A rental firm hires out robots to factories and laboratories by the week. Its customers want one machine that drives itself between benches, then picks and places parts there: a mobile robot with a six-axis collaborative arm, its control cabinet and a hand-held teach pendant on board. Units are rolled on and off vans, bumped by pallet trucks and run by people who first saw them that morning. A knock should cost a cover, not the machine, and a worn arm joint should be changed in the firm's own workshop.

The firm's chargers give 24 V. Its tools and its fixed arm stands exist already, so the arm must fit both.

| Need | Target or limit |
|---|---|
| Volume | 300 a year |
| Build cost | under €30,000 |
| Payload | 5 kg at the tool |
| Working area | benches 700 to 1,000 mm high, to 500 mm past the robot's side |
| Twist at the tool, momentary | 28 Nm |
| Plan size while travelling | 1,000 x 650 mm |
| Mass | 160 kg |
| Travel speed | 1.2 m/s |
| Floors | indoor, 20 mm sills, 5 % ramps |
| Running time | 2 h at a mean 400 W |
| Dead battery | can still be pushed by hand |
| Pendant | usable 1.5 m from the robot |
| Joint exchange | no wire cut or soldered |
| Arm sealing | IP54 |
| Tool face | ISO 9409-1-50-4-M6 |
| Arm mounting | four M8 on a 132 mm circle, two opposite 8 mm dowels on a 124 mm circle |
| Safety | people detected all round; ISO 10218-1 and ISO 3691-4 |

## Design

**What the arm asks of everything below it**

The static case I size for is the arm straight out sideways with 5 kg. The tool is then 0.92 m from the shoulder. The payload asks 45 Nm; the links, which I estimate at 14 kg centred 0.43 m out, ask 59 Nm. Together that is 104 Nm. I size the large joints for a 150 Nm peak. The spare 46 Nm stops about 8 kg m² from 1 m/s at the tool in 0.2 s.

**How high the arm must stand**

Bolting the arm straight to a low deck is the lightest layout. With the deck at 352 mm, the shoulder sits at 525. A 150 mm gripper pointing down at a 1,000 mm bench needs the wrist at 1,250, and the arm then reaches only about 190 mm past the side. So the arm stands on the control cabinet, which needs the space anyway. The cabinet top is at 867 and the shoulder at 1,040. Reach past the side is now about 620 mm at a 700 mm bench and 600 mm at a 1,000 mm one.

The cabinet is a welded frame of 40 and 30 mm square steel tube, 2 mm thick. Two cross beams carry the arm. A 150 Nm moment across their 148 mm spacing, plus the arm's weight, puts 71 Nm into one beam, or about 48 MPa at its rivet-nut holes. The 8 mm floor and 10 mm top are aluminium: in steel they would add some 32 kg and break the 160 kg limit.

**Turning between benches and crossing sills**

Two driven wheels near the middle and four swivel casters let the base turn within a circle of about 1.10 m. Driven wheels at one end, level with the casters, would sweep about 1.60 m. Four omnidirectional wheels would need twice the gearmotors, which the cost aim speaks against.

Six wheels on a rigid chassis would leave the driven pair hanging at a sill. With the front casters on 20 mm, the axle needs 10.2 mm of droop, or 12.3 mm with the rear ones on it in reverse; with the tyres on it, 20 mm of bump. I give 14 and 22. A swinging arm is the simple suspension, but with 112 mm of length and its pivot at axle height, 240 N of traction would shift 240 x 62.5 / 112 = 134 N on or off the tyre. Each drive therefore slides upright on a size 20 profile rail. The tyre stands 80.5 mm outboard of the rail, so its 345 N puts 28 Nm on a carriage rated for 200.

At a friction of 0.7, two tyres grip with 480 N. I estimate 440 N to start the front casters up a sill, which is 14 Nm a wheel against the gearmotor's 27 Nm peak. A stronger spring would grip better but take load off the casters, which keep the base upright. With 5 kg aboard they carry about 723 N; at 203 mm from the centreline that resists 147 Nm, or 119 Nm if the near pair has swivelled inward. Both exceed 104, but a load on a 150 mm gripper can ask 112: too close on estimated masses until the slides can be locked.

At 230 rpm the 125 mm wheels give 1.5 m/s. The gear isn't self-locking, and a lever on each motor frees its brake without power.

**One joint layout in two sizes**

Six different joints would mean six sets of tooling and spares. I use one layout in two sizes, three of each. A frameless motor drives a strain wave gear of 101:1. Lifting against 104 Nm at 80 % efficiency asks 104 / 101 / 0.8 = 1.29 Nm of a motor rated at 1.3; a 50:1 gear would need a motor twice as strong. The small gear peaks at the 28 Nm asked at the tool. Crossed rollers inside each gear unit carry the tilting loads.

For braking, a spring lifts a pin into a four-spoked wheel on the motor shaft, and a 1.5 W solenoid pushes it clear. In the large joints the wheel slips at 1.5 Nm, or 152 Nm at the joint, so the catch doesn't shock the gear. The price is play: up to a quarter turn of the motor, 0.9° at the joint, before it catches.

**Wires that nobody can snag**

Outside hoses would be torn off in a rental fleet, so supply and data run from board to board through the hollow shafts. A full turn within 130 mm of wire is about 2,770° a metre, which calls for loose, fine-stranded PTFE wires. Slit grips keep the twist from the plugs. Every lead between two joints has a plug at both ends, so a joint comes off after its cap is opened, its leads unplugged, the rubber bands rolled back and the seam screws removed.

**Seeing all round, and stopping**

Two 270° scanners hang at opposite corners and look out through a 33 mm gap between skirts and cover. A cover only 1 to 3 mm off a scanner would pass a hard knock on to it. So a hoop of 8 mm steel, welded to the chassis above the view, runs round each scanner, 2 mm off it and 1 mm behind a wider cover. The hoop's front is 10 mm wide; even as a straight clamped beam 96 mm long it would bear 8 x 133 x 235 / 96 = 2,600 N, nearly twice the robot's weight, before it stays bent. The scanners are lowered in from above. Two stop channels run from the pendant through arm controller, relay and safety controller to two contactors in series. The base drives only with the arm folded, so a 40 A pack fuse serves both 30 A branches. The 24 V, 40 Ah battery lies low between the drives.

The pendant's 2.2 m of lead hangs in two turns inside its holder.

**Making 300 a year**

The cost aim decides the covers. Injection moulds for shells up to 910 mm long can't be recovered at this volume, so the cover and six skirts are vacuum formed from ABS, 3 mm thick, with drafted sides. Steel ribs and stays stand 1 mm behind their long sides and ends and take the knocks there; the two corners without a scanner have no such backing. Most of the chassis is laser-cut, bent and welded steel. Joint housings and elbow are A356 castings, machined at their seats. Flanges, shafts, foot and tube ends are turned; the arm's tubes are bonded to their ends and pinned for angle. Gears, bearings, casters, rails, sensors and controllers are bought.

**Building and servicing**

The chassis is welded and coated, then takes drives, battery, electronics, skirts and cover. The cabinet bolts through the cover onto four posts. Joints are built on the bench and added from the foot outward. The arm's caps and three of the four panels close last.

**Check against the brief**

- Payload: to be tested. With the load's centre at the tool face the shoulder holds 104 Nm against 105 continuous; a wrist cranked by 45° or a gripper moves that centre outward, and the arm may then stay straight out only for a while; how long must be worked out and set in the arm controller before release.
- Working area: met, about 600 mm at the worst bench height.
- Tool twist: 28 Nm is exactly the wrist's peak; to be tested.
- Plan size: met, 910 x 600 mm with the arm folded, with the scanners' steel and the cover round it.
- Mass: met on an estimate of about 139 kg, and even with 10 % more; to be weighed.
- Speed: met, 1.5 m/s.
- Ramps: met; 5 % asks 71 N, or 2.2 Nm a wheel against 9 rated. Sills: travel is enough, grip is to be tested. A standing start at the edge would ask the driven tyres for a friction of 45.8 / 42.5 = 1.08, so the base must take sills at a run, at a speed to be tested before release.
- Running time: met when new, 960 Wh / 400 W = 2.4 h; a pack aged below 83 % falls short, so the firm must measure its packs and replace them before that.
- Hand pushing: the levers free both brakes; the push it takes through the gears is to be tested.
- Pendant distance: met, 2.2 m of lead.
- Joint exchange: plugs pass the large joints; the wrists' 7.8 mm bushes are tight and to be tested.
- IP54: V-rings, bands and gaskets are provided, but seals round the force sensor and under the foot aren't in the model yet and must be added; to be tested.
- Tool face and mounting: met, with four M6 on 50 mm, and four M8 on 132 mm with two opposite 8 mm dowels on 124 mm.
- Safety: missed until the drives' slides can be locked, since a hard stop of the arm can lift casters. Coverage is all round; conformity with both standards is to be tested.
- Cost and volume: not costed; a priced parts list must show less than €30,000 at 300 a year. Formed covers, two joint sizes and two drives serve them.

A weak spot that must go before release: a full-torque stop at side reach can briefly lift the far casters, even with the tool held to 1 m/s. Each drive's slide must stay locked while the arm is unfolded, even without power, so that all 1,413 N resist at 165 mm: 233 Nm against the brake's 152. The model below has no such lock. Still to be worked out are a clamp that a spring closes at any height of the slide, room for it beside a rail that the carriage's travel fills, and its release and feedback through the safety controller. With the arm upright, a stop at 152 / 8 = 19 rad/s² also pushes the arm's and load's 104 / 9.81 = 10.6 kg m sideways at shoulder height: 152 + 19 x 10.6 x 1.04 = 361 Nm, for 0.06 s. That is more than even locked slides resist, so the arm controller holds the tool to 0.25 m/s there, which cuts the push to 0.014 s. A test must show that every caster then stays down, or the speed goes lower still.

Weak spots still open: the drives' gearboxes clear a 20 mm sill by only 1 mm, which tyre sag and wear can use up, so the gearbox must be shallower or the wheel larger. A knock that bends a hoop can still cost a scanner. So can a thing thin enough to pass under the hoop, such as the tip of a raised fork: no skirt stands at these two corners, so each scanner is open there for 62 mm, from the steel guard below it at 152 to the cover at 214. The brief wants a knock to cost only a cover, so a higher guard below the view must be worked out, and the firm asked about what still gets through. Changing the battery means lifting off cabinet and cover, and even a new cover means lifting the cabinet; the firm has yet to say whether that will do. The wires' twist life has little margin and needs a test, as does a brake that falls in at full speed.

design.py (build123d, millimetres) builds the pieces and their assembly, and ends with product, the parts list, where each made piece names the folder of its shop programs. Its other words: bodies: what moves as one, the first standing still; joins: how the copies of a body hold; joints: a tree, each at 0 in the pose drawn; stops: copies that meet at the end of a range; couples: gears, screws, belts and cables; rolls: how it runs on the floor; springs: their two ends; order: each copy with the way it comes from, and how far; show: about six seconds of the product at work; along: threaded on before the wire is fixed; carries: the load of its use; yearly: how many are made in a year; spec: the ratings, loads, sizes and flows of such a product; drives: what moves each axis; tools: tool points with their payload; harnesses: wires and cables with their ends, holds and runs, cut to length. Part 1 of 5:

FILE: design.py
"""Mobile manipulator: a differential-drive base, a control cabinet with a teach pendant, and a six-axis 5 kg cobot arm."""
from collections import defaultdict, namedtuple
from functools import cache
from math import asin, cos, degrees, hypot, radians, sin, sqrt, tan
from types import SimpleNamespace as Sizes

from build123d import *


# ---------------------------------------------------------------- arm: axes and pose
ARM_X, SHOULDER_HEIGHT, UPPER_ARM, FOREARM = -45, 162.5, 425, 392.2
UPPER_ARM_OFFSET, FOREARM_OFFSET, WRIST_OFFSET, WRIST_LINK, TOOL_LINK = 138, 7, 133.3, 99.7, 99.6
UPPER_ARM_LEAN, FOREARM_RISE, WRIST_DROOP, TOOL_SWING, TOOL_ROLL = 34.6, 10.6, 22, 40, 75

# ---------------------------------------------------------------- arm: joint modules
# A module's axis is z, with the output toward -z; its side branch runs along +x at z = 0.
LARGE = Sizes(
    name="Large", r=58, wall=4, end=-64, ring=3, branch=59, rim=35, rim_slope=22,
    neck=12, neck_r=56, pilot_r=52, screw=4, seam_screws=10, seam_screw_length=10,
    cap_top=64.5, cap_slope=6, cap_rounds=(19, 7), cap_wall=2.5, cap_screw_r=52, cap_screws=(45, 135, 225, 315), cap_screw=3,
    gear_r=55, gear_face=-62, race_face=-50, gear_back=-28, spline_r=42.5, race_r=46, pitch_r=31.5,  # size 25 strain wave gear
    gear_bolt_r=51, gear_bolts=12, gear_bolt_length=35, out_bolt_r=38.5, out_bolts=16, out_web=7, out_bolt_length=16,
    shoulder=-24, web=10, motor_r=35, gap_r=21, stator=30, magnets=20, sleeve_r=43, sleeve_top=13, spigot=3,
    bearing=(25, 37, 7), bearing_split=14.4, front_bearing=-31, seal=(32, 4), shaft_bore=20, rotor_seat=30, tube=(18, 15),
    nose_seal=(22, 28, 4), tube_bearing=(17, 23, 4), brake_pin=5, brake_head=16, star_hub=15, spoke=(6, 3),
    post_r=39, board_r=45, motor_ring=(19, 23), output_ring=17.5, output_reader=13.5, lead_pitch=3, grip=(6.4, 9, 2), grip_angle=-12,
    bore_clip=(38.4, 3), shaft_clip=(23.9, 2.2), bush_bore=13.5, lip=(54.2, 56.8),
    plugs={"shaft": (31, -18), "branch": (31, -8), "motor": (30, 17), "brake": (-3, -14), "shaft data": (12, -22), "branch data": (30, 1), "wrist": (21, -15)})
SMALL = Sizes(
    name="Small", r=37.5, wall=3.5, end=-44, ring=2, branch=44.7, rim=24.5, rim_slope=20,
    neck=9, neck_r=36, pilot_r=33, screw=3, seam_screws=8, seam_screw_length=8,
    cap_top=55.5, cap_slope=3, cap_rounds=(13, 9), cap_wall=2, cap_screw_r=33, cap_screws=(60, 180, 300), cap_screw=2.5,
    gear_r=35, gear_face=-42.5, race_face=-34.5, gear_back=-19, spline_r=25, race_r=28, pitch_r=18,  # size 14 strain wave gear
    gear_bolt_r=32, gear_bolts=8, gear_bolt_length=25, out_bolt_r=22, out_bolts=8, out_web=5, out_bolt_length=10,
    shoulder=-16, web=7, motor_r=22, gap_r=14, stator=18, magnets=12, sleeve_r=28.5, sleeve_top=6, spigot=2,
    bearing=(17, 26, 5), bearing_split=9.95, front_bearing=-22, seal=(23, 3), shaft_bore=13, rotor_seat=21, tube=(12, 8),
    nose_seal=(15, 21, 3), tube_bearing=(10, 15, 4), brake_pin=4, brake_head=12, star_hub=10.5, spoke=(3.5, 2),
    post_r=25, board_r=28.5, motor_ring=(16, 18.5), output_ring=14.5, output_reader=11.25, lead_pitch=1.5, grip=(4.8, 7, 1.5), grip_angle=43,
    bore_clip=(27.1, 2.25), shaft_clip=(16.3, 1.65), bush_bore=7.8, lip=(35.1, 36.7),
    plugs={"shaft": (22, -7), "branch": (22, 7), "motor": (12, 0), "brake": (0, 14), "shaft data": (13, -12), "branch data": (13, 8)})
MEDIUM = Sizes(name="Medium", r=48, neck=12, neck_r=46, pilot_r=42, screw=4, seam_screws=10, seam_screw_length=10)
CAP_BOSS_ANGLE, CAP_BOSS = 150, (18, 37, 1.2)  # swelling over the wrist brake: width, top, height
GASKET_T, GASKET = 1.5, 1.25  # as cut, and as squeezed
SEAL_STRETCH, LIP_BEND, BAND_GRIP = 0.01, 0.2, 0.3  # two shares, and a size on the radius
LIP_T, LIP_ANGLE = 0.85, 33
PILOT_PLAY, PRESS, BEARING_GRIP, BOND_GAP, LEAD_IN = 0.025, 0.02, 0.006, 0.05, 0.5  # on the radius
REAR_PLATE, PRELOAD_GAP = 7, 0.8
# Two spiral rings (groove, radial wall) fix the front bearing against the wave generator's thrust of 121 and 40 N; the shaft floats 0.1 at most
CLIP_T, CLIP_PLAY, CLIP_LAND = 0.6, 0.05, 2
REAR_SCREWS, BOARD_POSTS, BRAKE_ANGLE = (110, 230, 350), (60, 180, 300), CAP_BOSS_ANGLE
TUBE_FOOT, TUBE_BOSS, MOUTH_LIP, MOUTH_SKIRT = 1, (4, 4.5), 1.5, (1, 3)  # over the seam; wall and end of its boss; rim, wall and length of a bush
# Heights over the rear flange
BRAKE_HEAD_Z, STAR_Z, STAR_T, HUB_Z, SHAFT_TOP, TUBE_BEARING_Z, RING_Z, RING_T = 1.5, 4, 2, 6.1, 9.3, 10.5, 15, 1.5
MOTOR_RING_Z, HUB_GAP = 14.6, 0.5  # the ring runs 0.7 under its reader; the hub runs so far from all that the cable tube carries
BOARD_Z, BOARD_T, UPPER_POST, COVER_T = 18, 1.6, 10, 1.5
COVER_Z = BOARD_Z + BOARD_T + UPPER_POST
TUBE_TOP = BOARD_Z + 0.5 + MOUTH_SKIRT[1]
# A wire grip's sizes are its keyhole, its rim and how far it sits from the open edge; its two bores are a little under the bundles
GRIP_RIM, GRIP_WEB, PAIR_BORE, GRIP_BORES = 1, 0.7, 1.4, {"Large": 2.6, "Elbow": 1.5, "Small": 1.5}
BRAKE_STEM_D, BRAKE_PIN_TOP, SOLENOID_D, FRICTION_RING = 3, 10, 11, 0.5
BRAKE_STROKE = STAR_Z - BRAKE_HEAD_Z
BRAKE_TAIL = -REAR_PLATE - BRAKE_STROKE  # so the raised pin still fills its guide
# The spring presses with 0.3 N engaged and 0.48 N released; the solenoid starts with 1.5 N on 48 V, and holds with as much on a quarter of that.
BRAKE_COIL, BRAKE_COIL_HOLE = (3, 0.2, 6.5), 3.3  # outside, wire, fitted length

# ---------------------------------------------------------------- arm: foot, tubes, elbow and tool flange
FOOT_R, FOOT_RIM, FOOT_CONE, FOOT_SEAT, FOOT_POCKET_R = 75.5, 18, 72, 24, 9.5
FOOT_LEDGE = 74, 73  # the step that runs round the cone, level with the bolts' seats
FOOT_BOLT_R, FOOT_DOWEL_R = 66, 62  # four M8 on a 132 circle
FOOT_DOWEL_FIT, FOOT_SLOT, FOOT_SLOT_DEPTH = 8.03, 10, 9  # one dowel sits in a round hole, the other in a slot that points at it
FOOT_HEIGHT = SHOULDER_HEIGHT + LARGE.end - LARGE.ring - LARGE.neck
ELBOW_RISE, ELBOW_REACH = UPPER_ARM_OFFSET - FOREARM_OFFSET + LARGE.end - LARGE.ring - LARGE.neck, 65
UPPER_TUBE, FOREARM_TUBE = (86, 80), (75, 70)  # outside and bore
UPPER_END, ELBOW_END, WRIST_END = (18, 29, 39), (15, 22, 31), (10.5, 11.5, 13)  # rim, cone and collar, from the seam's shoulder
TUBE_LAP, TUBE_SEAT, CROSS_PIN = 25, 0.5, (4, 8)  # bonded spigot; what is bored from the tube's wall; the pin that clocks it
TRIM_GROOVE, FOOT_GROOVE_Z = (0.5, 1.2), 78.5  # depth and width
TOOL_FACE_D, TOOL_BOLT_R, TOOL_RECESS, TOOL_STEP, TOOL_PLATE = 63, 25, (31.5, 6.2), 6.5, 12  # ISO 9409-1-50-4-M6
TOOL_SOCKET_Z = -8
SENSOR_D, SENSOR_T, SENSOR_BOLT_R, SENSOR_TOOL_R, TOOL_WEB, TOOL_CLIP_ANGLES = 58, 14, 26, 18.5, 3, (210, 150)
# The flange bears on the sensor's hub only, and the housing on its rim only
SENSOR_HUB_R, SENSOR_RIM_R, SENSOR_RELIEF, SENSOR_PILOT, SENSOR_PIN = 22, 23, 1, (20, 2), (3, 8)
SENSOR_RIM_PLAY = 0.05  # on the radius, so that the rim finds both its seat and its pin

# ---------------------------------------------------------------- base: covers
BAND_X, BAND_Y, BAND_CORNER, BAND_BOTTOM, BAND_TOP, BAND_EDGE, BAND_DRAFT = 426, 270, 52, 214, 313, 8, 1
SCANNER_X, SCANNER_Y, BULGE_R, BULGE_FROM_X, BULGE_FROM_Y = 390, 235, 65, 154, -5
CORE_X, CORE_Y, DECK_Z, DECK_CORNER, DECK_COVE, SKIN = 385, 228, 352, 11, 30, 3
CAMERA_Z, CAMERA_SLOT, CAMERA_SLOT_Y, CAMERA_WINDOW, CAMERA_WINDOW_Y = 277, (54, 26), 39, (37, 12), 36
SKIRT_X, SKIRT_Y, SKIRT_DEPTH, SKIRT_BOTTOM, SKIRT_TOP, SKIRT_EDGE, SKIRT_DRAFT, SKIRT_TILT = 424, 268, 38, 52, 181, 10, 3, 1.5
ARCH_Z, ARCH_R, SIDE_APRON, END_APRON = 143, 70, 175, 98
SIDE_SKIRT, END_SKIRT = (-342, 373), (-217, 184)
SONAR_Y, SONAR_Z, SONAR_D = (-145, -120, 120, 145), 163, 14
PAD_Z, PAD, PAD_SCREW_Y = (93, 143), (34, 24), 30
SIDE_SCREWS, END_SCREWS, SKIRT_SCREW_IN = (-270, -90, 110, 320), (-165, -105, 115), 23

# ---------------------------------------------------------------- base: chassis and running gear
WHEEL_R, WHEEL_W, TREAD, AXLE_X, TRACK = 62.5, 35, 11, -33, 445
HUB_R, HUB_FLANGE, HUB_SLEEVE_R, HUB_BOLT_R, AXLE_D, KEY = 30, 4, 15, 22, 17, (5, 22)  # DIN 6885 key 5 x 5
CASTER_X, CASTER_Y, CASTER_TRAIL, CASTER_TOP, CASTER_W, CASTER_HEAD_R = 305, 203, 38, 146, 32, 29
GUARD_R, GUARD_T = 49, 6
HOOP_Z, HOOP_T, HOOP_GAP, HOOP_FROM = 220, 8, 2, (280, 125)  # steel round each scanner, above its view; its ends leave the skirts' screws free
SCANNER_BACK, SCANNER_PLATE, SCANNER_BOLT, SCANNER_PLUG_Z = 56, 8, (12, 275), 240
CORE_CHAMFER = 47
SCANNER_CHAMFER = CORE_X + CORE_Y - SCANNER_X - SCANNER_Y + (SCANNER_BACK + SCANNER_PLATE) * sqrt(2)
PLATE_T, PLATE_TOP, LEDGE, WALL_T, WALL_TOP, RING_PLATE_T, POST_D = 5, SKIRT_TOP - SKIN, 25, 2, 300, 3, 30
MOTOR_Y, MOTOR_Z, MOTOR_D, MOTOR_END, ENCODER_END, GEARBOX_W = 142, 100, 70, 188, 205, 68
GUIDE_X, GUIDE_BOTTOM, GUIDE_POST, STOP_D, STOP_Z, STOP_SLOT = -145, 44, (30, 60, 3), 12, 107, 13
GUIDE_RAIL, GUIDE_SPAN, GUIDE_PITCH = (20, 17.5), (47, 167), 30  # size 20 profile rail
CARRIAGE, CARRIAGE_Z = (30, 44, 77.5), 103  # its carriage: height, width, length
CRADLE_DROOP, CRADLE_BUMP, BUFFER_GIVE = 14, 22, 2  # a 20 sill asks 10.2 down under the casters and 20 up under the tyres
CHEEK_T, CHEEK_BOTTOM, CHEEK_TOP, CHEEK_BACK, CHEEK_FRONT, CHEEK_ARM = 6, 22, 140, -102, 10, 66
CRADLE_BACK_T, CRADLE_BACK_SCREWS = 10, (-27, 0, 27)  # from the carriage's middle
LEVER_X, LEVER, LEVER_HUB, LEVER_DIP, LEVER_SWING = 160, (90, 10, 3), (6, 12), 25, 35  # the brake's hand release, behind the apron
GEARBOX_BOLTS = ((-30, -28), (30, -28), (0, 50))  # from the axle
SPRING_D, SPRING_WIRE, SPRING_COILS, SPRING_FITTED, SPRING_FREE, CUP_BORE, CUP_BOLT_R = 38, 3.5, 7, 65, 113, 41, 31
BATTERY, TRAY_BOTTOM, TRAY_T = (320, 170, 140), 54, 2
FOAM_PAD, FOAM_T, FOAM = (30, 20), 6, 4  # as bought, and as squeezed
BUMPER_Z, STAY_T, SIDE_STAY, END_STAY, BACKING_GAP = 216, 3, 115, 86, 1  # steel behind the covers

# ---------------------------------------------------------------- cabinet and pendant
CABINET_X, CABINET_Y, CABINET_TOP, PANEL_T = 385, 228.5, 867, 1.5  # half sizes of the frame
FLOOR_T, TOP_T, UPRIGHT, RAIL, TUBE_WALL = 8, 10, 40, 30, 2
LONG_PANEL, END_PANEL, LONG_SCREW_X, END_SCREW_Y, PANEL_SCREW_Z = 762, 447, 358, 201.5, (463, 843)
ADAPTER, ADAPTER_T, ADAPTER_CORNER, ADAPTER_BOLT = 180, 10, 7, 74
HOLDER, HOLDER_Z, HOLDER_DEPTH, TRAY_DEPTH = (405, 305), 610, 35, 22
PENDANT_X, PENDANT_W, PENDANT_BOTTOM, PENDANT_SHOULDER, PENDANT_TOP, PENDANT_CREST = -5, 280, 508, 701, 720, 160
SCREEN, SCREEN_Z, STOP_BUTTON, POWER_BUTTON = (263, 167), 602, (-24, 703), (25, 704)
TAB_W, TAB_BOTTOM, LOCK_Z, LEAD_Y, LEAD_D, PLUG_LENGTH, FERRITE, FERRITE_Z = 34, 715, 738, -242, 6, 46, (11, 34), 369
RESET_BUTTON = (-310, 800)  # on the rear panel, as seen from outside

PLUGS = {"SB50": (36, 16.5, 15), "XT90": (21.5, 10.5, 10), "XT60": (16, 8.7, 8), "Micro-Fit 2x1": (7.4, 7.4, 6), "Micro-Fit 2x2": (7.4, 7.4, 6), "Micro-Fit 2x4": (13.4, 7.4, 6),
         "Mega-Fit 2x2": (13.5, 13.5, 11), "RJ45": (14, 13.5, 13), "USB-A": (16.5, 8.5, 12), "USB-C": (12.5, 7, 6.5), "M12 8": (15.5, 15.5, 9),
         "Nano-Fit 2x2": (6.5, 7, 6), "Nano-Fit 2": (4, 7, 6), "JST PH 8": (18.2, 5, 4.5), "JST GH 2": (4.2, 4.6, 3), "JST GH 4": (6.6, 4.6, 3), "JST GH 8": (11.6, 4.6, 3)}
CLEARANCE = {2.5: 2.9, 3: 3.4, 4: 4.5, 5: 5.5, 6: 6.6, 8: 9, 10: 11}
PITCH = {2.5: 0.45, 3: 0.5, 4: 0.7, 5: 0.8, 6: 1, 8: 1.25, 10: 1.5, 12: 1.75, 16: 1, 22: 1}
X, Y, Z = Vector(1, 0, 0), Vector(0, 1, 0), Vector(0, 0, 1)
CUT, KEEP = Mode.SUBTRACT, Mode.INTERSECT


# ================================================================ features
Bore = namedtuple("Bore", "at along d depth tap thread sink ream", defaults=(0, 0, 0, False))


def polar(r, angle, z=0):
    return Vector(r * cos(radians(angle)), r * sin(radians(angle)), z)


def around(count, start=0):
    return [start + 360 * k / count for k in range(count)]


def corners(x, y):
    return [(x, y), (-x, y), (-x, -y), (x, -y)]


def facing(at, way):
    """The place at a point whose z axis looks that way."""
    return Plane(at, z_dir=way).location


def frame(origin, x, z):
    return Plane(origin, x_dir=x, z_dir=z).location


def tapped(at, along, size, thread, depth=None):
    return Bore(Vector(at), Vector(along), round(size - PITCH[size], 2), depth or thread + 3 * PITCH[size], size, thread)


def tapped_through(at, along, size, wall):
    return tapped(at, along, size, wall + 2 * PITCH[size], wall + 3.5 * PITCH[size])


def clear(at, along, size, wall, sunk=None):
    """A clearance hole; sunk is how far a countersunk head lies under the face."""
    return Bore(Vector(at), Vector(along), CLEARANCE[size], wall + 0.5, sink=0 if sunk is None else 2.24 * size + 2 * sunk)


def outline(points, plane=Plane.XY):
    """A polygon; a third number rounds that corner."""
    with BuildSketch(plane) as sketch:
        with BuildLine():
            Polyline(*[p[:2] for p in points], close=True)
        make_face()
        for p in points:
            if len(p) > 2:
                fillet(sketch.vertices().sort_by_distance((p[0], p[1], 0))[0], p[2])
    return sketch.sketch


def turned(points, mode=Mode.ADD, at=Location()):
    """Revolves (radius, z) points about z; a third number chamfers that corner."""
    path = []
    for before, p, after in zip([points[-1], *points], points, [*points[1:], points[0]]):
        corner = Vector(p[:2])
        path += [corner + (Vector(q[:2]) - corner).normalized() * p[2] for q in (before, after)] if len(p) > 2 else [corner]
    revolve(at * outline([(p.X, p.Y) for p in path], Plane.XZ), Axis.Z.located(at), mode=mode)


def ring(inner, outer, z0, z1, mode=Mode.ADD, at=Location()):
    turned([(inner, z0), (outer, z0), (outer, z1), (inner, z1)], mode, at)


def rod(start, way, d, length, mode=Mode.ADD):
    with Locations(facing(start, way)):
        Cylinder(d / 2, length, align=(Align.CENTER, Align.CENTER, Align.MIN), mode=mode)


def block(x0, x1, y0, y1, z0, z1, r=0, mode=Mode.ADD, plane=Plane.XY):
    """A rectangle with corner radius r, extruded from z0 to z1 of the plane."""
    with BuildSketch(plane.offset(z0)) as sketch, Locations(((x0 + x1) / 2, (y0 + y1) / 2)):
        RectangleRounded(x1 - x0, y1 - y0, r) if r else Rectangle(x1 - x0, y1 - y0)
    extrude(sketch.sketch, z1 - z0, dir=plane.z_dir, mode=mode)


def slots(plane, centres, size, depth, mode=CUT, angle=0):
    with BuildSketch(plane) as sketch, Locations(*centres):
        SlotOverall(*size, rotation=angle)
    extrude(sketch.sketch, depth, dir=plane.z_dir, mode=mode)


def pierce(plane, centres, d, depth):
    with BuildSketch(plane) as sketch, Locations(*centres):
        Circle(d / 2)
    extrude(sketch.sketch, depth, dir=plane.z_dir, mode=CUT)


@cache
def drill_body(d, depth, tap, thread, sink):
    r = (tap or d) / 2
    mouth = [(sink / 2, 0.5), (sink / 2, 0), (r, r - sink / 2)] if sink else [(r, 0.5)]
    with BuildPart(mode=Mode.PRIVATE) as body:
        turned([(0, 0.5), *mouth, *([(r, -thread), (d / 2, -thread)] if tap else []), (d / 2, -depth), (0, -depth - 0.3 * d)])
    return body.part


def drill(holes):
    add([facing(h.at, -h.along) * drill_body(h.d, h.depth, h.tap, h.thread, h.sink) for h in holes], mode=CUT)


def folded(points, t, r, plane, z0, z1):
    """Sheet of thickness t, lying left of the line through the points, with inside radius r; extruded from z0 to z1 of the plane."""
    path = [Vector(p) for p in points]
    normals = [Z.cross(b - a).normalized() for a, b in zip(path, path[1:])]
    near, far = [], []
    for p, m, n in zip(path, [normals[0], *normals], [*normals, normals[-1]]):
        q, turn = p + (m + n) * (t / (1 + m.dot(n))), m.cross(n).Z
        radii = ((), ()) if abs(turn) < 1e-6 else ((r + t,), (r,)) if turn > 0 else ((r,), (r + t,))
        near.append((p.X, p.Y, *radii[0]))
        far.append((q.X, q.Y, *radii[1]))
    extrude(outline(near + far[::-1], plane.offset(z0)), z1 - z0, dir=plane.z_dir)


def tray(width, height, t, sides, ends):
    """A sheet with four folded edges, lying on z = 0; sides and ends are the heights of the long and the short edges."""
    x, y = width / 2, height / 2
    folded([(-x, ends), (-x, 0), (x, 0), (x, ends)], t, t, Plane.XZ, 3 * t - y, y - 3 * t)
    folded([(-y, sides), (-y, 0), (y, 0), (y, sides)], t, t, Plane.YZ, 3 * t - x, x - 3 * t)


def hat(half, high, brim, t, plane, z0, z1):
    folded([(-half - brim, 0), (-half, 0), (-half, high), (half, high), (half, 0), (half + brim, 0)], t, t, plane, z0, z1)


def oval(a, b, half_width=None):
    """An ellipse or circle square to the xz plane, from point a to point b of that plane."""
    a, b = Vector(a[0], 0, a[1]), Vector(b[0], 0, b[1])
    return Face(Wire([Edge.make_ellipse((b - a).length / 2, half_width or (b - a).length / 2, Plane((a + b) / 2, x_dir=b - a, z_dir=Y.cross(b - a)))]))


def socket(plug, place):
    """The recess for a plug, with its contact carrier."""
    w, h, depth = PLUGS[plug]
    block(-w / 2, w / 2, -h / 2, h / 2, -depth, 0, 7 if plug == "M12 8" else 0, CUT, Plane(place))
    block(-w / 3, w / 3, -0.6, 0.6, -depth, -1, plane=Plane(place))


def hexagon(flats, z0, z1, mode=Mode.ADD):
    with BuildSketch(Plane.XY.offset(z0)) as sketch:
        RegularPolygon(flats / 2, 6, major_radius=False)
    extrude(sketch.sketch, z1 - z0, mode=mode)


# ================================================================ outer bodies
def rim_plane(j, lift=0):
    return Plane((0, 0, j.rim), x_dir=X.rotate(Axis.Y, -j.rim_slope), z_dir=Z.rotate(Axis.Y, -j.rim_slope)).offset(lift)


def branch_place(reach):
    return Pos(reach, 0, 0) * Rot(0, 90, 0)


def branch_blend(barrel, length):
    """The side branch: full and a little proud where it leaves the barrel, round at its seam."""
    sections = []
    for share, fullness, swell in ((-0.015, 3.3, -0.005), (0, 3.3, 0.01), (0.25, 2.9, 0.006), (0.5, 2.55, 0.002), (0.75, 2.25, -0.002), (1, 2, -0.006)):
        radii = [(t, barrel * (1 + swell) / (abs(cos(radians(t))) ** fullness + abs(sin(radians(t))) ** fullness) ** (1 / fullness)) for t in around(32)]
        points = [(share * length, s * sin(radians(t)), -s * cos(radians(t))) for t, s in radii]
        sections.append(Face(Wire([Edge.make_spline(points, periodic=True, parameters=list(range(33)))])))
    loft(sections[:2], ruled=True)
    loft(sections[1:])


def housing_body(j, reach, stock=0):
    """The T of a joint housing, up to the shoulder of its branch."""
    with BuildPart() as body:
        branch_blend(j.r, reach)
        ring(0, j.r, j.end - stock, j.r + 15)
        split(bisect_by=rim_plane(j, stock), keep=Keep.BOTTOM)
    return body.part


def cap_body(j, inset=0, below=0):
    """A cap: a wall with 1 degree of draft, and a crown that is rounder at the back than at the branch."""
    r, slope, rise = j.r - inset, tan(radians(j.cap_slope)), tan(radians(j.rim_slope))
    rim = j.rim + GASKET / cos(radians(j.rim_slope))
    sides = []
    for side, edge in zip((-1, 1), j.cap_rounds):
        top = j.cap_top - inset + side * slope * (j.r - edge)
        start, foot = top - edge + inset, rim + side * rise * r
        lean = tan(radians(1)) * (start - foot)
        crown = [(side * (r - lean - (edge - inset) * (1 - cos(radians(t)))), start + (edge - inset) * sin(radians(t))) for t in range(2, 87, 14)]
        sides.append([(side * (r + 3 * tan(radians(1))), foot - 3), *crown])
    sections = [oval(a, b, (b[0] - a[0]) / 2) for a, b in zip(*sides)]
    with BuildPart() as body:
        loft(sections[:2], ruled=True)
        loft(sections[1:])
        split(bisect_by=rim_plane(j, GASKET - below), keep=Keep.TOP)
    return body.part


@cache
def elbow_body(inset=0):
    """The bend from the elbow's output (along +z) to the forearm (along +x)."""
    big, small = LARGE.r - inset, MEDIUM.r - inset
    sections = []
    for t in range(0, 91, 15):
        c, s = cos(radians(t)), sin(radians(t))
        heel = (ELBOW_REACH - (ELBOW_REACH + big) * c, ELBOW_RISE - (ELBOW_RISE + small) * s)
        throat = (ELBOW_REACH - (ELBOW_REACH - big) * c, ELBOW_RISE - (ELBOW_RISE - small) * s)
        sections.append(oval(heel, throat))
    with BuildPart() as body:
        loft(sections)
    return body.part


def bulge(length, rise):
    """The angle at which a hollow arc, leaving a side so far before the scanner, meets the round corner."""
    radius = (length ** 2 + rise ** 2 - BULGE_R ** 2) / (2 * (BULGE_R - rise))
    return degrees(asin(length / (radius + BULGE_R)))


def band_plan(inset, z):
    """The cover's outline: it swells round the two scanners."""
    x, y, scanner = BAND_X - inset, BAND_Y - inset, Vector(SCANNER_X, SCANNER_Y)
    enter = scanner + polar(BULGE_R - inset, -bulge(SCANNER_Y - BULGE_FROM_Y, BAND_X - SCANNER_X))
    leave = scanner + polar(BULGE_R - inset, 90 + bulge(SCANNER_X - BULGE_FROM_X, BAND_Y - SCANNER_Y))
    with BuildSketch(Plane.XY.offset(z)) as sketch:
        with BuildLine():
            for s in (1, -1):
                a, b = Vector(BAND_X - BAND_CORNER, -y) * s, Vector(x, BAND_CORNER - BAND_Y) * s
                Line(Vector(-BULGE_FROM_X, -y) * s, a)
                TangentArc(a, b, tangent=X * s)
                Line(b, Vector(x, BULGE_FROM_Y) * s)
                TangentArc(Vector(x, BULGE_FROM_Y) * s, enter * s, tangent=Y * s)
                ThreePointArc(enter * s, (scanner + polar(BULGE_R - inset, 45)) * s, leave * s)
                TangentArc(Vector(BULGE_FROM_X, y) * s, leave * s, tangent=X * s)
        make_face()
    return sketch.sketch


@cache
def cover_body(inset=0, below=0):
    with BuildPart() as body:
        extrude(band_plan(inset - below * tan(radians(BAND_DRAFT)), BAND_BOTTOM - below), BAND_TOP - inset - BAND_BOTTOM + below, dir=Z, taper=BAND_DRAFT)
        fillet(body.edges().group_by(Axis.Z)[-1], BAND_EDGE - inset)
        block(inset - CORE_X, CORE_X - inset, inset - CORE_Y, CORE_Y - inset, BAND_TOP - inset, DECK_Z - inset, DECK_CORNER - inset)
        shelf = body.faces().filter_by(Plane.XY).sort_by(Axis.Z)[1]
        fillet(shelf.inner_wires()[0].edges(), DECK_COVE + inset)
        fillet(body.edges().group_by(Axis.Z)[-1], BAND_EDGE - inset)
    return body.part


@cache
def skirt_body(apron, span, inset=0, beyond=0):
    """A skirt lying on its back: x along it, y up, its face at z = 0. It runs 20 past both ends."""
    depth, sections = SKIRT_DEPTH + beyond, []
    for z in (-depth, -inset):
        grow = -z * tan(radians(SKIRT_DRAFT)) - inset
        arch, side, bottom, top = ARCH_Z - grow, apron + grow, SKIRT_BOTTOM - grow, SKIRT_TOP - inset
        left, right = span[0] - 20 - grow, span[1] + 20 + grow
        sections.append(outline([(left, top), (left, arch), (-side, arch, ARCH_R - grow), (-side, bottom, SKIRT_EDGE + 3 + grow), (side, bottom, SKIRT_EDGE + 3 + grow),
                                 (side, arch, ARCH_R - grow), (right, arch), (right, top)], Plane.XY.offset(z)))
    with BuildPart() as body:
        loft(sections, ruled=True)
        fillet([e for e in body.edges().group_by(Axis.Z)[-1] if span[0] < e.center().X < span[1]], SKIRT_EDGE - inset)
    return body.part


# ================================================================ arm: seams
# A seam's frame has z = 0 on the shoulder and z along the neck. A pilot enters the neck; radial screws hold it, and a band hides them.
def seam_z(j):
    return j.end - j.ring - j.neck


def deck_z(j):
    """The top of the rear flange."""
    return j.sleeve_top + REAR_PLATE


def seam_rays(j, r, at):
    return [((at * Pos(polar(r, a, j.neck / 2))).position, Rot(at.orientation) * Pos(polar(-1, a))) for a in around(j.seam_screws, 180 / j.seam_screws)]


def neck_holes(j, at=Location()):
    return [clear(p, way.position, j.screw, j.neck_r - j.pilot_r, 0.2) for p, way in seam_rays(j, j.neck_r, at)]


def pilot_holes(j, inner_r):
    return [tapped_through(p, way.position, j.screw, j.pilot_r - inner_r) for p, way in seam_rays(j, j.pilot_r - PILOT_PLAY, Location())]


def neck_points(j):
    return [(j.neck_r, 0), (j.neck_r, j.neck), (j.pilot_r, j.neck, LEAD_IN)]


def add_neck(j, at):
    turned([*neck_points(j), (j.pilot_r, 0)], at=at)


def make_band(j):
    """Its bore grips the neck, and so seals the screw holes."""
    with BuildPart() as part:
        turned([(j.neck_r - BAND_GRIP, 0, LEAD_IN), (j.r, 0), (j.r, j.neck), (j.neck_r - BAND_GRIP, j.neck, LEAD_IN)])
    return part.part


def seal_lip(j):
    """The two corners of the lip's tip, as (radius, z)."""
    top = Vector(j.lip[1], (1 + LIP_BEND) * j.ring)
    return [(p.X, p.Y) for p in (top, top + polar(LIP_T, LIP_ANGLE - 90))]


def make_seal_ring(j):
    """A V-ring, stretched onto the output flange. Its greased lip has air behind it, and lies on the housing's end with 7 N (10 N in the wrist): about 0.3 Nm of drag."""
    bore, heel, high = round((j.pilot_r + 1.5) * (1 - SEAL_STRETCH), 1), j.lip[0], 0.6 * j.ring
    (top, edge), slope = seal_lip(j), tan(radians(LIP_ANGLE))
    with BuildPart() as part:
        turned([(bore, 0), (heel, 0), (heel, edge[1] - slope * (edge[0] - heel)), edge, top, (top[0] - (top[1] - high) / slope, high), (bore, high)])
    return part.part


# ================================================================ arm: joint modules
def rim_z(j, angle):
    return j.rim + tan(radians(j.rim_slope)) * polar(j.cap_screw_r, angle).X


def spot_faces(j):
    """The flats in the sloping rim on which the cap's screw holes start."""
    return [polar(j.cap_screw_r, a, rim_z(j, a) - 1) for a in j.cap_screws]


def gear_angles(j):
    return around(j.gear_bolts, 0 if j is LARGE else 22.5)


def lead_z(j):
    return j.sleeve_top - j.spigot - LEAD_NOTCH[1] / 2


# The motor's leads drop into an open notch of the sleeve as the stator goes in: its angle, width and depth under the stator's top
LEAD_ANGLE, LEAD_NOTCH = 15, (10, 5)


def lead_notch(j):
    """The two ends of the notch's middle line, on its floor."""
    return [polar(r, LEAD_ANGLE, lead_z(j) - LEAD_NOTCH[1] / 2) for r in (j.motor_r - LEAD_NOTCH[0] / 2 - 1, j.sleeve_r - 0.5)]


def brake_pocket(j):
    """Room in the sleeve for the pin's tail, and for the spring, which stands on the drill's cone."""
    at = polar(j.post_r, BRAKE_ANGLE, j.sleeve_top)
    return [Bore(at, -Z, j.brake_pin + 0.2, BRAKE_STROKE + 0.5), Bore(at, -Z, BRAKE_COIL_HOLE, BRAKE_STROKE + BRAKE_COIL[2] - 0.3 * (BRAKE_COIL_HOLE - BRAKE_COIL[0]))]


def housing_holes(j, reach):
    return [*[tapped_through(polar(j.gear_bolt_r, a, j.shoulder), Z, j.screw, j.web) for a in gear_angles(j)],
            *[tapped(polar(j.post_r, a, j.sleeve_top), -Z, j.cap_screw, 6.5) for a in REAR_SCREWS],
            *[tapped(p, -Z, j.cap_screw, 7.5) for p in spot_faces(j)],
            *brake_pocket(j), *neck_holes(j, branch_place(reach))]


def housing_room(j, reach, stock=0):
    """The cored hollow round the motor sleeve and in the branch."""
    floor = j.shoulder + j.web
    with BuildPart() as room:
        ring(0, j.r - j.wall, floor - 1, j.r + 30)
        rod((0, 0, 0), X, 2 * j.pilot_r - 4, reach + 1)
        ring(0, j.r + 0.5, j.end, floor, CUT)
        sleeve = [(0, floor - 1), (j.sleeve_r + 3, floor - 1), (j.sleeve_r + 3, floor), (j.sleeve_r, floor, 2.5), (j.sleeve_r, j.sleeve_top + stock), (0, j.sleeve_top + stock)]
        revolve(outline(sleeve, Plane.XZ), Axis.Z, mode=CUT)
        for a in j.cap_screws:
            side = Plane.XY.rotated((0, 0, a))
            rib = 1.4 * j.cap_screw
            block(j.cap_screw_r - rib, j.r + 0.2, -rib, rib, floor, rim_z(j, a) + 5, rib - 0.5, CUT, side)
            block(j.motor_r, j.cap_screw_r, -2, 2, floor, j.sleeve_top - 2, 0, CUT, side)
    return room.part


def make_housing(j, reach):
    body, room = housing_body(j, reach), housing_room(j, reach)
    with BuildPart() as part:
        add(body)
        add(room, mode=CUT)
        add_neck(j, branch_place(reach))
        turned([(0, j.end), (j.gear_r + LEAD_IN, j.end), (j.gear_r, j.end + LEAD_IN), (j.gear_r, j.shoulder), (j.motor_r + LEAD_IN, j.shoulder),
                (j.motor_r, j.shoulder + LEAD_IN), (j.motor_r, j.sleeve_top - LEAD_IN), (j.motor_r + LEAD_IN, j.sleeve_top), (0, j.sleeve_top)], CUT)
        inner, outer = lead_notch(j)
        slots(Plane((inner + outer) / 2), [(0, 0)], ((outer - inner).length + LEAD_NOTCH[0], LEAD_NOTCH[0]), j.sleeve_top - inner.Z, angle=LEAD_ANGLE)
        for p in spot_faces(j):
            rod(p, Z, 4, 3, CUT)
        drill(housing_holes(j, reach))
    return part.part


def cap_seat(j, angle):
    return polar(j.cap_screw_r, angle, rim_z(j, angle) + 5)


def cap_outside(j):
    """The cap as a full body, with the wells for its screws."""
    body, well, hole = cap_body(j), j.cap_screw + 0.1, CLEARANCE[j.cap_screw] / 2
    with BuildPart() as outside:
        if j is SMALL:
            width, top, height = CAP_BOSS
            for angle, half, z in ((CAP_BOSS_ANGLE, width / 2, top), (180, 1.5, top + 4)):
                with BuildSketch(Plane.XY.rotated((0, 0, angle))) as plan:
                    Circle(j.r + height)
                    with Locations((j.r, 0)):
                        Rectangle(12, 2 * half, mode=KEEP)
                extrude(plan.sketch, z, taper=1)
            split(bisect_by=rim_plane(j, GASKET), keep=Keep.TOP)
        add(body)
        for a in j.cap_screws:
            turned([(0, -8), (hole, -8), (hole, 0), (well, 0), (well + 0.5, 50), (0, 50)], CUT, Pos(cap_seat(j, a)))
    return outside.part


def cap_room(j):
    body, boss = cap_body(j, j.cap_wall, 1), 1.5 * j.cap_screw + (0.3 if j is LARGE else 0)
    with BuildPart() as room:
        add(body)
        for a in j.cap_screws:
            turned([(0, -9), (boss, -9), (boss + 0.6, 50), (0, 50)], CUT, Pos(cap_seat(j, a)) * Rot(0, 0, a))
    return room.part


def make_cap(j):
    outside, room = cap_outside(j), cap_room(j)
    with BuildPart() as part:
        add(outside)
        add(room, mode=CUT)
    return part.part


def make_gasket(j):
    stretch = 1 / cos(radians(j.rim_slope))
    screws = [(p.X * stretch + GASKET / 2 * tan(radians(j.rim_slope)), p.Y) for p in spot_faces(j)]
    with BuildPart() as part:
        with BuildSketch():
            Ellipse((j.r + 0.4) * stretch, j.r + 0.4)
            Ellipse((j.r - j.wall) * stretch, j.r - j.wall, mode=CUT)
            with Locations(*screws):
                Circle(j.cap_screw + 1.5)
                Circle(j.cap_screw / 2 + 0.5, mode=CUT)
        extrude(amount=GASKET_T)
    return part.part


def pocket_r(j):
    return j.out_bolt_r + j.screw + 0.5


def output_bolt_holes(j):
    return [clear(polar(j.out_bolt_r, a, j.gear_face - seam_z(j) - j.out_web), Z, j.screw, j.out_web) for a in around(j.out_bolts)]


def tube_boss(j):
    """Radius and end of the boss in which the cable tube stands."""
    return j.tube[0] / 2 + TUBE_BOSS[0], TUBE_BOSS[1]


def make_output_flange(j):
    """In the seam's frame. It holds the cable tube, and the seal that shuts the gear's grease off from the hollow shaft."""
    face, collar, pilot = j.gear_face - seam_z(j), j.neck + j.ring - 0.5, j.pilot_r - PILOT_PLAY
    floor, seat, spline = face - j.out_web, j.tube_bearing[0] / 2, j.spline_r + PILOT_PLAY
    (boss, end), seal, seal_floor = tube_boss(j), j.nose_seal[1] / 2, face - j.nose_seal[2]
    with BuildPart() as part:
        turned([(pocket_r(j), 1), (pilot, 1, LEAD_IN), (pilot, j.neck), (j.pilot_r + 1.5, j.neck), (j.pilot_r + 1.5, collar, 0.3), (j.spline_r + 2, collar),
                (j.spline_r + 2, face + 1.5), (spline, face + 1.5, 0.3), (spline, face), (seal, face, LEAD_IN), (seal, seal_floor), (seat, seal_floor, 0.3),
                (seat, end), (boss, end), (boss, floor), (pocket_r(j), floor)])
        drill(output_bolt_holes(j) + pilot_holes(j, pocket_r(j)))
    return part.part


def make_cable_tube(j):
    """Its foot is pressed through the output flange, up to its shoulder; its head carries a bearing and the output's encoder ring."""
    foot, shoulder, top = seam_z(j) + TUBE_FOOT, deck_z(j) + TUBE_BEARING_Z, deck_z(j) + TUBE_TOP
    (outer, bore), seat, step = (d / 2 for d in j.tube), j.tube_bearing[0] / 2, j.gear_face - j.nose_seal[2]
    with BuildPart() as part:
        turned([(bore, foot, 0.3), (seat + PRESS, foot, 0.3), (seat + PRESS, step), (outer, step), (outer, shoulder), (seat + BEARING_GRIP / 2, shoulder),
                (seat + BEARING_GRIP / 2, top, 0.3), (bore, top, 0.3)])
    return part.part


def bush_r(j):
    return j.tube_bearing[0] / 2 + MOUTH_SKIRT[0]


def make_mouth_bush(j):
    """One is pressed over each end of the tube: the wires slide on it, and their plugs pass through it."""
    seat, rim, bore, end = j.tube_bearing[0] / 2 - 1.5 * PRESS, bush_r(j), j.bush_bore / 2, -MOUTH_SKIRT[1]
    with BuildPart() as part:
        turned([(bore, 0), (seat, 0), (seat, end, 0.3), (rim, end), (rim, MOUTH_LIP, 0.3), (bore + 1.2, MOUTH_LIP), (bore + 0.35, MOUTH_LIP - 0.35), (bore, MOUTH_LIP - 1.2)])
    return part.part


def front_flange_holes(j):
    return [clear(polar(j.gear_bolt_r, a, j.shoulder), -Z, j.screw, j.shoulder - j.gear_back) for a in gear_angles(j)]


def bore_groove(j):
    """For the ring behind the front bearing, as radius, from, to."""
    z = j.front_bearing + j.bearing[2]
    return j.bore_clip[0] / 2, z - CLIP_PLAY, z + CLIP_T + CLIP_PLAY


def shaft_groove(j):
    return j.shaft_clip[0] / 2, j.front_bearing - CLIP_T - CLIP_PLAY, j.front_bearing + CLIP_PLAY


def make_front_flange(j):
    """Carries the shaft seal, and holds the front bearing between a shoulder and a ring."""
    seat, top, lip = j.bearing[1] / 2, j.front_bearing + j.bearing[2] + CLIP_LAND, j.bearing_split + 0.7
    bottom, hub, rim = j.front_bearing - 1.5 - j.seal[1], seat + 3, j.gear_r - PILOT_PLAY
    with BuildPart() as part:
        turned([(j.seal[0] / 2, bottom, LEAD_IN), (hub, bottom, LEAD_IN), (hub, j.gear_back), (rim, j.gear_back), (rim, j.shoulder, LEAD_IN), (hub, j.shoulder), (hub, top),
                (seat, top, LEAD_IN), (seat, j.front_bearing), (lip, j.front_bearing), (lip, bottom + j.seal[1]), (j.seal[0] / 2, bottom + j.seal[1])])
        ring(0, *bore_groove(j), CUT)
        drill(front_flange_holes(j))
    return part.part


def rear_flange_holes(j):
    return [*[clear(polar(j.post_r, a, deck_z(j)), -Z, j.cap_screw, REAR_PLATE) for a in REAR_SCREWS],
            *[tapped_through(polar(j.post_r, a, deck_z(j)), -Z, j.cap_screw, REAR_PLATE) for a in BOARD_POSTS],
            Bore(polar(j.post_r, BRAKE_ANGLE, deck_z(j)), -Z, j.brake_pin, REAR_PLATE + 1.5, ream=True)]


def make_rear_flange(j):
    """Carries the brake, the board and the rear bearing, which floats on a wave spring."""
    floor = j.sleeve_top - j.spigot + j.bearing[2] + PRELOAD_GAP
    bottom, seat, lip, spigot = j.sleeve_top - j.spigot, j.bearing[1] / 2, j.bearing_split + 0.7, j.motor_r - PILOT_PLAY
    with BuildPart() as part:
        turned([(seat, bottom, LEAD_IN), (spigot, bottom, LEAD_IN), (spigot, j.sleeve_top), (j.sleeve_r, j.sleeve_top), (j.sleeve_r, deck_z(j), 0.3),
                (lip, deck_z(j)), (lip, floor), (seat, floor)])
        drill(rear_flange_holes(j))
    return part.part


def magnet_z(j):
    return j.sleeve_top - j.spigot - (j.stator + j.magnets) / 2


def star_seat(j):
    return j.bearing[0] / 2 - 0.75


def shaft_seats(j):
    """The ground seats, as radius, from, to: nose seal; wave generator; seal and front bearing; rear bearing; star wheel."""
    journal, cam, step, star = j.bearing[0] / 2 + BEARING_GRIP, j.gear_face + 1.5, j.race_face - 1, deck_z(j) + STAR_Z
    return [(j.nose_seal[0] / 2, j.gear_face - j.nose_seal[2] + 1, cam), (j.bearing[0] / 2 - 0.5 + PRESS, cam, step), (journal, step, j.front_bearing + j.bearing[2]),
            (journal, j.sleeve_top - j.spigot, star), (star_seat(j) + PRESS, star, deck_z(j) + SHAFT_TOP)]


def make_motor_shaft(j):
    """Hollow input shaft."""
    bore, seat, step = j.shaft_bore / 2, j.rotor_seat / 2 - BOND_GAP, j.bearing_split - 0.4
    (nose, cam, journal, _, tail), (end, *_), _ = zip(*shaft_seats(j))
    front, rear, top = j.front_bearing + j.bearing[2], j.sleeve_top - j.spigot, deck_z(j)
    with BuildPart() as part:
        turned([(bore, end), (nose, end, 0.4), (nose, j.gear_face + 1.5), (cam, j.gear_face + 1.5, 0.3), (cam, j.race_face - 1), (journal, j.race_face - 1),
                (journal, front), (step, front), (step, front + CLIP_LAND + 1),
                (seat + 1, front + CLIP_LAND + 1), (seat + 1, magnet_z(j)), (seat, magnet_z(j)), (seat, rear - 1, 0.3), (step, rear - 1), (step, rear), (journal, rear),
                (journal, top + STAR_Z), (tail, top + STAR_Z), (tail, top + SHAFT_TOP, 0.3), (bore, top + SHAFT_TOP)])
        cut_groove(*shaft_groove(j))
    return part.part


def star_bore(j):
    return 2 * (star_seat(j) + FRICTION_RING)


def make_star_wheel(j, stock=0):
    """Four light, spring-hard spokes: caught at full speed, one takes up the wheel's own energy (0.2 J in the large one) and springs back."""
    (root, tip), reach = j.spoke, j.post_r - 3.3
    with BuildPart() as part:
        with BuildSketch() as star:
            Circle(j.star_hub)
            with PolarLocations(0, 4):
                Polygon((j.star_hub - 1, -root / 2), (reach - tip / 2, -tip / 2), (reach - tip / 2, tip / 2), (j.star_hub - 1, root / 2), align=None)
            with PolarLocations(reach - tip / 2, 4):
                Circle(tip / 2)
            fillet([v for v in star.vertices() if hypot(v.X, v.Y) < j.star_hub + 1], 3)
            Circle(star_bore(j) / 2 - stock, mode=CUT)
        extrude(amount=STAR_T)
    return part.part


def make_encoder_hub(j):
    """Pressed on the shaft's end: it keeps the star wheel square, carries the motor's ring, and steadies the cable tube through a floating bearing."""
    bore, seat, (inner, outer) = star_seat(j), j.tube_bearing[1] / 2, j.motor_ring
    rim, lip, floor, pocket = inner - BOND_GAP, j.shaft_bore / 2 + 0.4, TUBE_BEARING_Z - HUB_GAP, RING_Z - HUB_GAP
    with BuildPart() as part:
        turned([(bore, HUB_Z, 0.3), (j.star_hub, HUB_Z, 0.3), (j.star_hub, RING_Z - 2.5), (outer, RING_Z - 2.5, 0.3), (outer, MOTOR_RING_Z), (rim, MOTOR_RING_Z), (rim, MOTOR_RING_Z + 1),
                (j.output_ring + 0.5, MOTOR_RING_Z + 1), (j.output_ring + 0.5, pocket), (seat, pocket, 0.3), (seat, floor), (lip, floor), (lip, SHAFT_TOP), (bore, SHAFT_TOP)])
    return part.part


def brake_shank(j):
    """The pin's ground shank, as radius, from, to."""
    return j.brake_pin / 2 - 0.015, BRAKE_TAIL, BRAKE_HEAD_Z - LEAD_IN


def make_brake_pin(j):
    shank, head, stem, top = brake_shank(j)[0], j.brake_head / 2, BRAKE_STEM_D / 2, BRAKE_HEAD_Z + STAR_T
    with BuildPart() as part:
        turned([(0, BRAKE_TAIL), (shank, BRAKE_TAIL, 0.3), (shank, BRAKE_HEAD_Z, LEAD_IN), (head, BRAKE_HEAD_Z), (head, top, 0.2), (stem, top, LEAD_IN),
                (stem, BRAKE_PIN_TOP), (0, BRAKE_PIN_TOP)])
    return part.part


def make_coil_spring(outer, wire, fitted):
    with BuildPart() as part:
        ring(outer / 2 - wire, outer / 2, 0, fitted)
    return part.part


def edge_grip(j, z=0):
    return polar(j.board_r - j.grip[2], j.grip_angle, z)


def make_drive_board(j):
    with BuildPart() as part:
        with BuildSketch():
            Circle(j.board_r)
            Circle(bush_r(j) + 0.5, mode=CUT)
            with Locations(*[polar(j.post_r, a) for a in BOARD_POSTS]):
                Circle(j.cap_screw / 2 + 0.1, mode=CUT)
            with Locations(polar(j.post_r + 5, BRAKE_ANGLE)):
                SlotCenterToCenter(10, SOLENOID_D + 1.5, rotation=BRAKE_ANGLE, mode=CUT)
            with Locations(edge_grip(j)):
                Circle(j.grip[0] / 2, mode=CUT)
        extrude(amount=BOARD_T)
    return part.part


def make_cover_plate(j):
    """Shields the board and carries the solenoid. It is open over the plugs, and its tongue holds the bus on the axis."""
    with BuildPart() as part:
        with BuildSketch():
            Circle(j.post_r + j.cap_screw + 0.8)
            with Locations((j.post_r - j.tube[0] / 2 - 2, 0)):
                RectangleRounded(2 * j.post_r, 2 * polar(j.post_r, BOARD_POSTS[0]).Y - 9, 12, mode=CUT)
            with Locations((j.grip[2], 0)):
                RectangleRounded(j.tube[0], j.grip[1] + 2, 1, align=(Align.MAX, Align.CENTER))
            Circle(j.grip[0] / 2, mode=CUT)
            with Locations(*[polar(j.post_r, a) for a in BOARD_POSTS]):
                Circle(CLEARANCE[j.cap_screw] / 2, mode=CUT)
            with Locations(polar(j.post_r, BRAKE_ANGLE)):
                Circle(CLEARANCE[3] / 2, mode=CUT)
        extrude(amount=COVER_T)
    return part.part

# ---------------------------------------------------------------- bought parts of the joints
def make_ring(inner, outer, z0, z1):
    with BuildPart() as part:
        ring(inner, outer, z0, z1)
    return part.part


def make_preload_spring(j):
    return make_ring(j.bearing_split + 0.7, j.bearing[1] / 2 - 0.2, 0, PRELOAD_GAP)


def make_open_ring(inner, outer, z0, z1, gap):
    with BuildPart() as part:
        ring(inner, outer, z0, z1)
        block(0, outer, -gap / 2, gap / 2, z0, z1, 0, CUT)
    return part.part


def make_bore_clip(j):
    return make_open_ring(j.bore_clip[0] / 2 - j.bore_clip[1], j.bore_clip[0] / 2, 0, CLIP_T, 5)


def make_shaft_clip(j):
    return make_open_ring(j.shaft_clip[0] / 2, j.shaft_clip[0] / 2 + j.shaft_clip[1], -CLIP_T, 0, 2)


def make_friction_ring(j):
    return make_ring(star_seat(j), star_seat(j) + FRICTION_RING + PRESS, 0, STAR_T)


def make_circular_spline(j):
    with BuildPart() as part:
        turned([(j.pitch_r + 0.05, j.gear_face), (j.spline_r, j.gear_face, 0.4), (j.spline_r, j.race_face), (j.pitch_r + 0.05, j.race_face)])
        pierce(Plane.XY.offset(j.gear_face), [polar(j.out_bolt_r, a) for a in around(j.out_bolts)], j.screw, 20)
    return part.part


def raceway(j, play=0):
    middle, r = (j.race_face + j.gear_back) / 2 - 1, j.race_r - play
    return [(r, j.race_face), (r, middle - 1.5), (r + 1.5, middle), (r, middle + 1.5)]


def make_output_bearing_inner(j):
    with BuildPart() as part:
        turned([*raceway(j, 0.05), (j.race_r - 0.05, j.gear_back - 3), (j.pitch_r + 1.5, j.gear_back - 3), (j.pitch_r + 1.5, j.race_face)])
    return part.part


def make_output_bearing_outer(j):
    with BuildPart() as part:
        turned([*raceway(j), (j.race_r, j.gear_back - 2), (j.gear_r - PILOT_PLAY, j.gear_back - 2), (j.gear_r - PILOT_PLAY, j.race_face)])
        pierce(Plane.XY.offset(j.race_face), [polar(j.gear_bolt_r, a) for a in gear_angles(j)], CLEARANCE[j.screw], 30)
    return part.part


def make_flexspline(j):
    with BuildPart() as part:
        turned([(j.pitch_r - 0.8, j.gear_face + 1), (j.pitch_r, j.gear_face + 1), (j.pitch_r, j.gear_back - 2), (j.gear_r - PILOT_PLAY, j.gear_back - 2),
                (j.gear_r - PILOT_PLAY, j.gear_back), (j.race_r, j.gear_back), (j.race_r, j.gear_back - 1.2), (j.pitch_r - 0.8, j.gear_back - 1.2)])
        pierce(Plane.XY.offset(j.race_face), [polar(j.gear_bolt_r, a) for a in gear_angles(j)], CLEARANCE[j.screw], 30)
    return part.part


def make_wave_generator(j):
    return make_ring(j.bearing[0] / 2 - 0.5, j.pitch_r - 0.85, j.gear_face + 1.5, j.race_face - 1)


def make_stator(j):
    return make_ring(j.gap_r, j.motor_r - PILOT_PLAY, j.sleeve_top - j.spigot - j.stator, j.sleeve_top - j.spigot)


def make_rotor(j):
    return make_ring(j.rotor_seat / 2, j.gap_r - 0.5, magnet_z(j), magnet_z(j) + j.magnets)


def make_bearing_ring(face, split_r, width, groove):
    """One ring of a ball bearing, from its seat at radius face to the ball track."""
    r, middle = split_r + (0.02 if face > split_r else -0.03), width / 2
    with BuildPart() as part:
        turned([(face, 0, 0.3 * groove), (r, 0), (r, middle - groove), (r + groove, middle), (r, middle + groove), (r, width), (face, width, 0.3 * groove)])
    return part.part


def make_shaft_bearing(j, outer):
    return make_bearing_ring(j.bearing[outer] / 2, j.bearing_split, j.bearing[2], 1)


def make_tube_bearing(j, outer):
    return make_bearing_ring(j.tube_bearing[outer] / 2, sum(j.tube_bearing[:2]) / 4, j.tube_bearing[2], 0.5)


def make_output_ring(j):
    """Two fine-pole tracks on a steel carrier, whose collar stands on the tube bearing and is bonded to the tube."""
    bore, foot, top = j.tube_bearing[0] / 2 + 0.015, TUBE_BEARING_Z + j.tube_bearing[2], BOARD_Z
    with BuildPart() as part:
        ring(bore, bore + 0.8, foot, top)
        ring(bore, j.output_ring, RING_Z, RING_Z + RING_T)
    return part.part


def make_shaft_seal(shaft, bore, width):
    lip, outer = shaft / 2, bore / 2 + PRESS
    with BuildPart() as part:
        turned([(lip, 0), (lip + 1, 0), (lip + 1.5, width - 1), (outer - 1, width - 1), (outer - 1, 0), (outer, 0), (outer, width), (lip + 0.6, width), (lip, 0.6)])
    return part.part


SOLENOID_FACE = BRAKE_PIN_TOP + BRAKE_STROKE


def grip_bores(kind):
    """Place along x and size of the bores for the supply wires and for the data pair."""
    return ((PAIR_BORE + GRIP_WEB) / 2, GRIP_BORES[kind]), (-(GRIP_BORES[kind] + GRIP_WEB) / 2, PAIR_BORE)


def make_wire_grip(j, kind):
    hole, rim = j.grip[0] / 2, j.grip[1] / 2
    with BuildPart() as part:
        turned([(0, -GRIP_RIM), (rim, -GRIP_RIM, 0.4), (rim, 0), (hole, 0), (hole, BOARD_T), (rim, BOARD_T), (rim, BOARD_T + GRIP_RIM, 0.4), (0, BOARD_T + GRIP_RIM)])
        block(-hole, hole, j.grip[2], hole, 0, BOARD_T)  # this shoulder lies on the open edge, so that the wires can't turn the grip
        for x, d in grip_bores(kind):
            rod((x, 0, -GRIP_RIM), Z, d, BOARD_T + 2 * GRIP_RIM, CUT)
            block(x - 0.05, x + 0.05, 0, rim, -GRIP_RIM, BOARD_T + GRIP_RIM, 0, CUT)
    return part.part


def make_solenoid():
    with BuildPart() as part:
        turned([(1.05, SOLENOID_FACE), (SOLENOID_D / 2, SOLENOID_FACE), (SOLENOID_D / 2, COVER_Z), (1.5, COVER_Z), (1.5, COVER_Z + 4.5), (0, COVER_Z + 4.5),
                (0, COVER_Z - 2), (2.55, COVER_Z - 2), (2.55, SOLENOID_FACE + 3), (1.05, SOLENOID_FACE + 3)])
    return part.part


def make_plunger():
    with BuildPart() as part:
        turned([(0, BRAKE_PIN_TOP), (1, BRAKE_PIN_TOP), (1, SOLENOID_FACE + 3), (2.5, SOLENOID_FACE + 3), (2.5, SOLENOID_FACE + 11), (0, SOLENOID_FACE + 11)])
    return part.part


def make_standoff(size, length):
    with BuildPart() as part:
        hexagon(size + 2, 0, length)
        rod((0, 0, 0), -Z, size, 6)
        rod((0, 0, length), -Z, size, 7, CUT)
    return part.part


# ================================================================ arm: foot, tubes, elbow and tool flange
def foot_holes():
    return [*[Bore(polar(FOOT_BOLT_R, a, FOOT_SEAT), -Z, 8.5, FOOT_SEAT + 0.5) for a in around(4, 45)],
            Bore(polar(FOOT_DOWEL_R, 90), Z, FOOT_DOWEL_FIT, 11, ream=True), *neck_holes(LARGE, Pos(0, 0, FOOT_HEIGHT))]


def trim_groove(r, z):
    """The fine line beside a band, as floor radius, from, to."""
    return r - TRIM_GROOVE[0], z, z + TRIM_GROOVE[1]


def cut_groove(floor, z0, z1):
    ring(floor, floor + 2 * TRIM_GROOVE[0], z0, z1, CUT)


def make_foot():
    wall = FOOT_BOLT_R / sqrt(2) - FOOT_POCKET_R
    with BuildPart() as part:
        turned([(LARGE.pilot_r, 0), (FOOT_R, 0, LEAD_IN), (FOOT_R, FOOT_RIM), *[(r, FOOT_SEAT) for r in FOOT_LEDGE], (LARGE.r, FOOT_CONE), (LARGE.r, FOOT_HEIGHT),
                *[(r, z + FOOT_HEIGHT, *edge) for r, z, *edge in neck_points(LARGE)]])
        cut_groove(*trim_groove(LARGE.r, FOOT_GROOVE_Z))
        for a in around(4):
            block(wall, 100, wall, 100, FOOT_SEAT, FOOT_HEIGHT + 1, FOOT_POCKET_R, CUT, Plane.XY.rotated((0, 0, a)))
        drill(foot_holes())
        slots(Plane.XY, [(0, -FOOT_DOWEL_R)], (FOOT_SLOT, FOOT_DOWEL_FIT), FOOT_SLOT_DEPTH, angle=90)
    return part.part


def tube_end_bore(j):
    return j.pilot_r - 2 * j.screw


def spigot_r(tube):
    return tube[1] / 2 + TUBE_SEAT - BOND_GAP


def tube_end_holes(j, steps, tube):
    """One jig drills them all, so the cross pin clocks the seam's screws."""
    return [*pilot_holes(j, tube_end_bore(j)), Bore(Vector(spigot_r(tube), 0, steps[2] + TUBE_LAP / 2), -X, CROSS_PIN[0] - PRESS, CROSS_PIN[1], ream=True)]


def tube_end_grooves(j, steps):
    return [] if j is SMALL else [trim_groove(j.r, (j.neck + steps[0] - TRIM_GROOVE[1]) / 2)]


def make_tube_end(j, steps, tube):
    """In the seam's frame: pilot, rim, cone, collar, and the spigot on which the tube is bonded and pinned."""
    (rim, cone, collar), pilot, spigot = steps, j.pilot_r - PILOT_PLAY, spigot_r(tube)
    bore, waist, end = tube_end_bore(j), spigot - 4, collar + TUBE_LAP
    outside = [(j.r, j.neck), (j.r, collar)] if j is SMALL else [(j.r, j.neck), (j.r, rim), (tube[0] / 2 + 1.5, cone), (tube[0] / 2 + 1.5, collar, LEAD_IN)]
    with BuildPart() as part:
        turned([(bore, 1), (pilot, 1, LEAD_IN), (pilot, j.neck), *outside, (spigot, collar), (spigot, end, 1), (waist, end), (waist, j.neck + 10), (bore, j.neck + 2)])
        for groove in tube_end_grooves(j, steps):
            cut_groove(*groove)
        drill(tube_end_holes(j, steps, tube))
    return part.part


UPPER_TUBE_LENGTH = UPPER_ARM - 2 * (LARGE.branch + UPPER_END[2])
FOREARM_TUBE_LENGTH = FOREARM - ELBOW_REACH - ELBOW_END[2] - SMALL.branch - WRIST_END[2]


def cross_pin_holes(tube, length):
    return [Bore(Vector(tube[0] / 2, 0, z), -X, CROSS_PIN[0], CROSS_PIN[1], ream=True) for z in (TUBE_LAP / 2, length - TUBE_LAP / 2)]


def make_tube(tube, length):
    outer, bore, seat, deep = tube[0] / 2, tube[1] / 2, tube[1] / 2 + TUBE_SEAT, TUBE_LAP + 1
    with BuildPart() as part:
        turned([(bore, deep), (seat, deep), (seat, 0, LEAD_IN), (outer, 0, 0.3), (outer, length, 0.3), (seat, length, LEAD_IN), (seat, length - deep), (bore, length - deep)])
        drill(cross_pin_holes(tube, length))
    return part.part


def elbow_holes():
    return neck_holes(LARGE, Pos(0, 0, ELBOW_RISE)) + neck_holes(MEDIUM, branch_place(ELBOW_REACH))


ELBOW_WALL = 7.5


def make_elbow():
    body, room = elbow_body(), elbow_body(ELBOW_WALL)
    with BuildPart() as part:
        add(body)
        add(room, mode=CUT)
        add_neck(LARGE, Pos(0, 0, ELBOW_RISE))
        add_neck(MEDIUM, branch_place(ELBOW_REACH))
        drill(elbow_holes())
    return part.part


TOOL_FACE_Z = -TOOL_LINK - seam_z(SMALL)
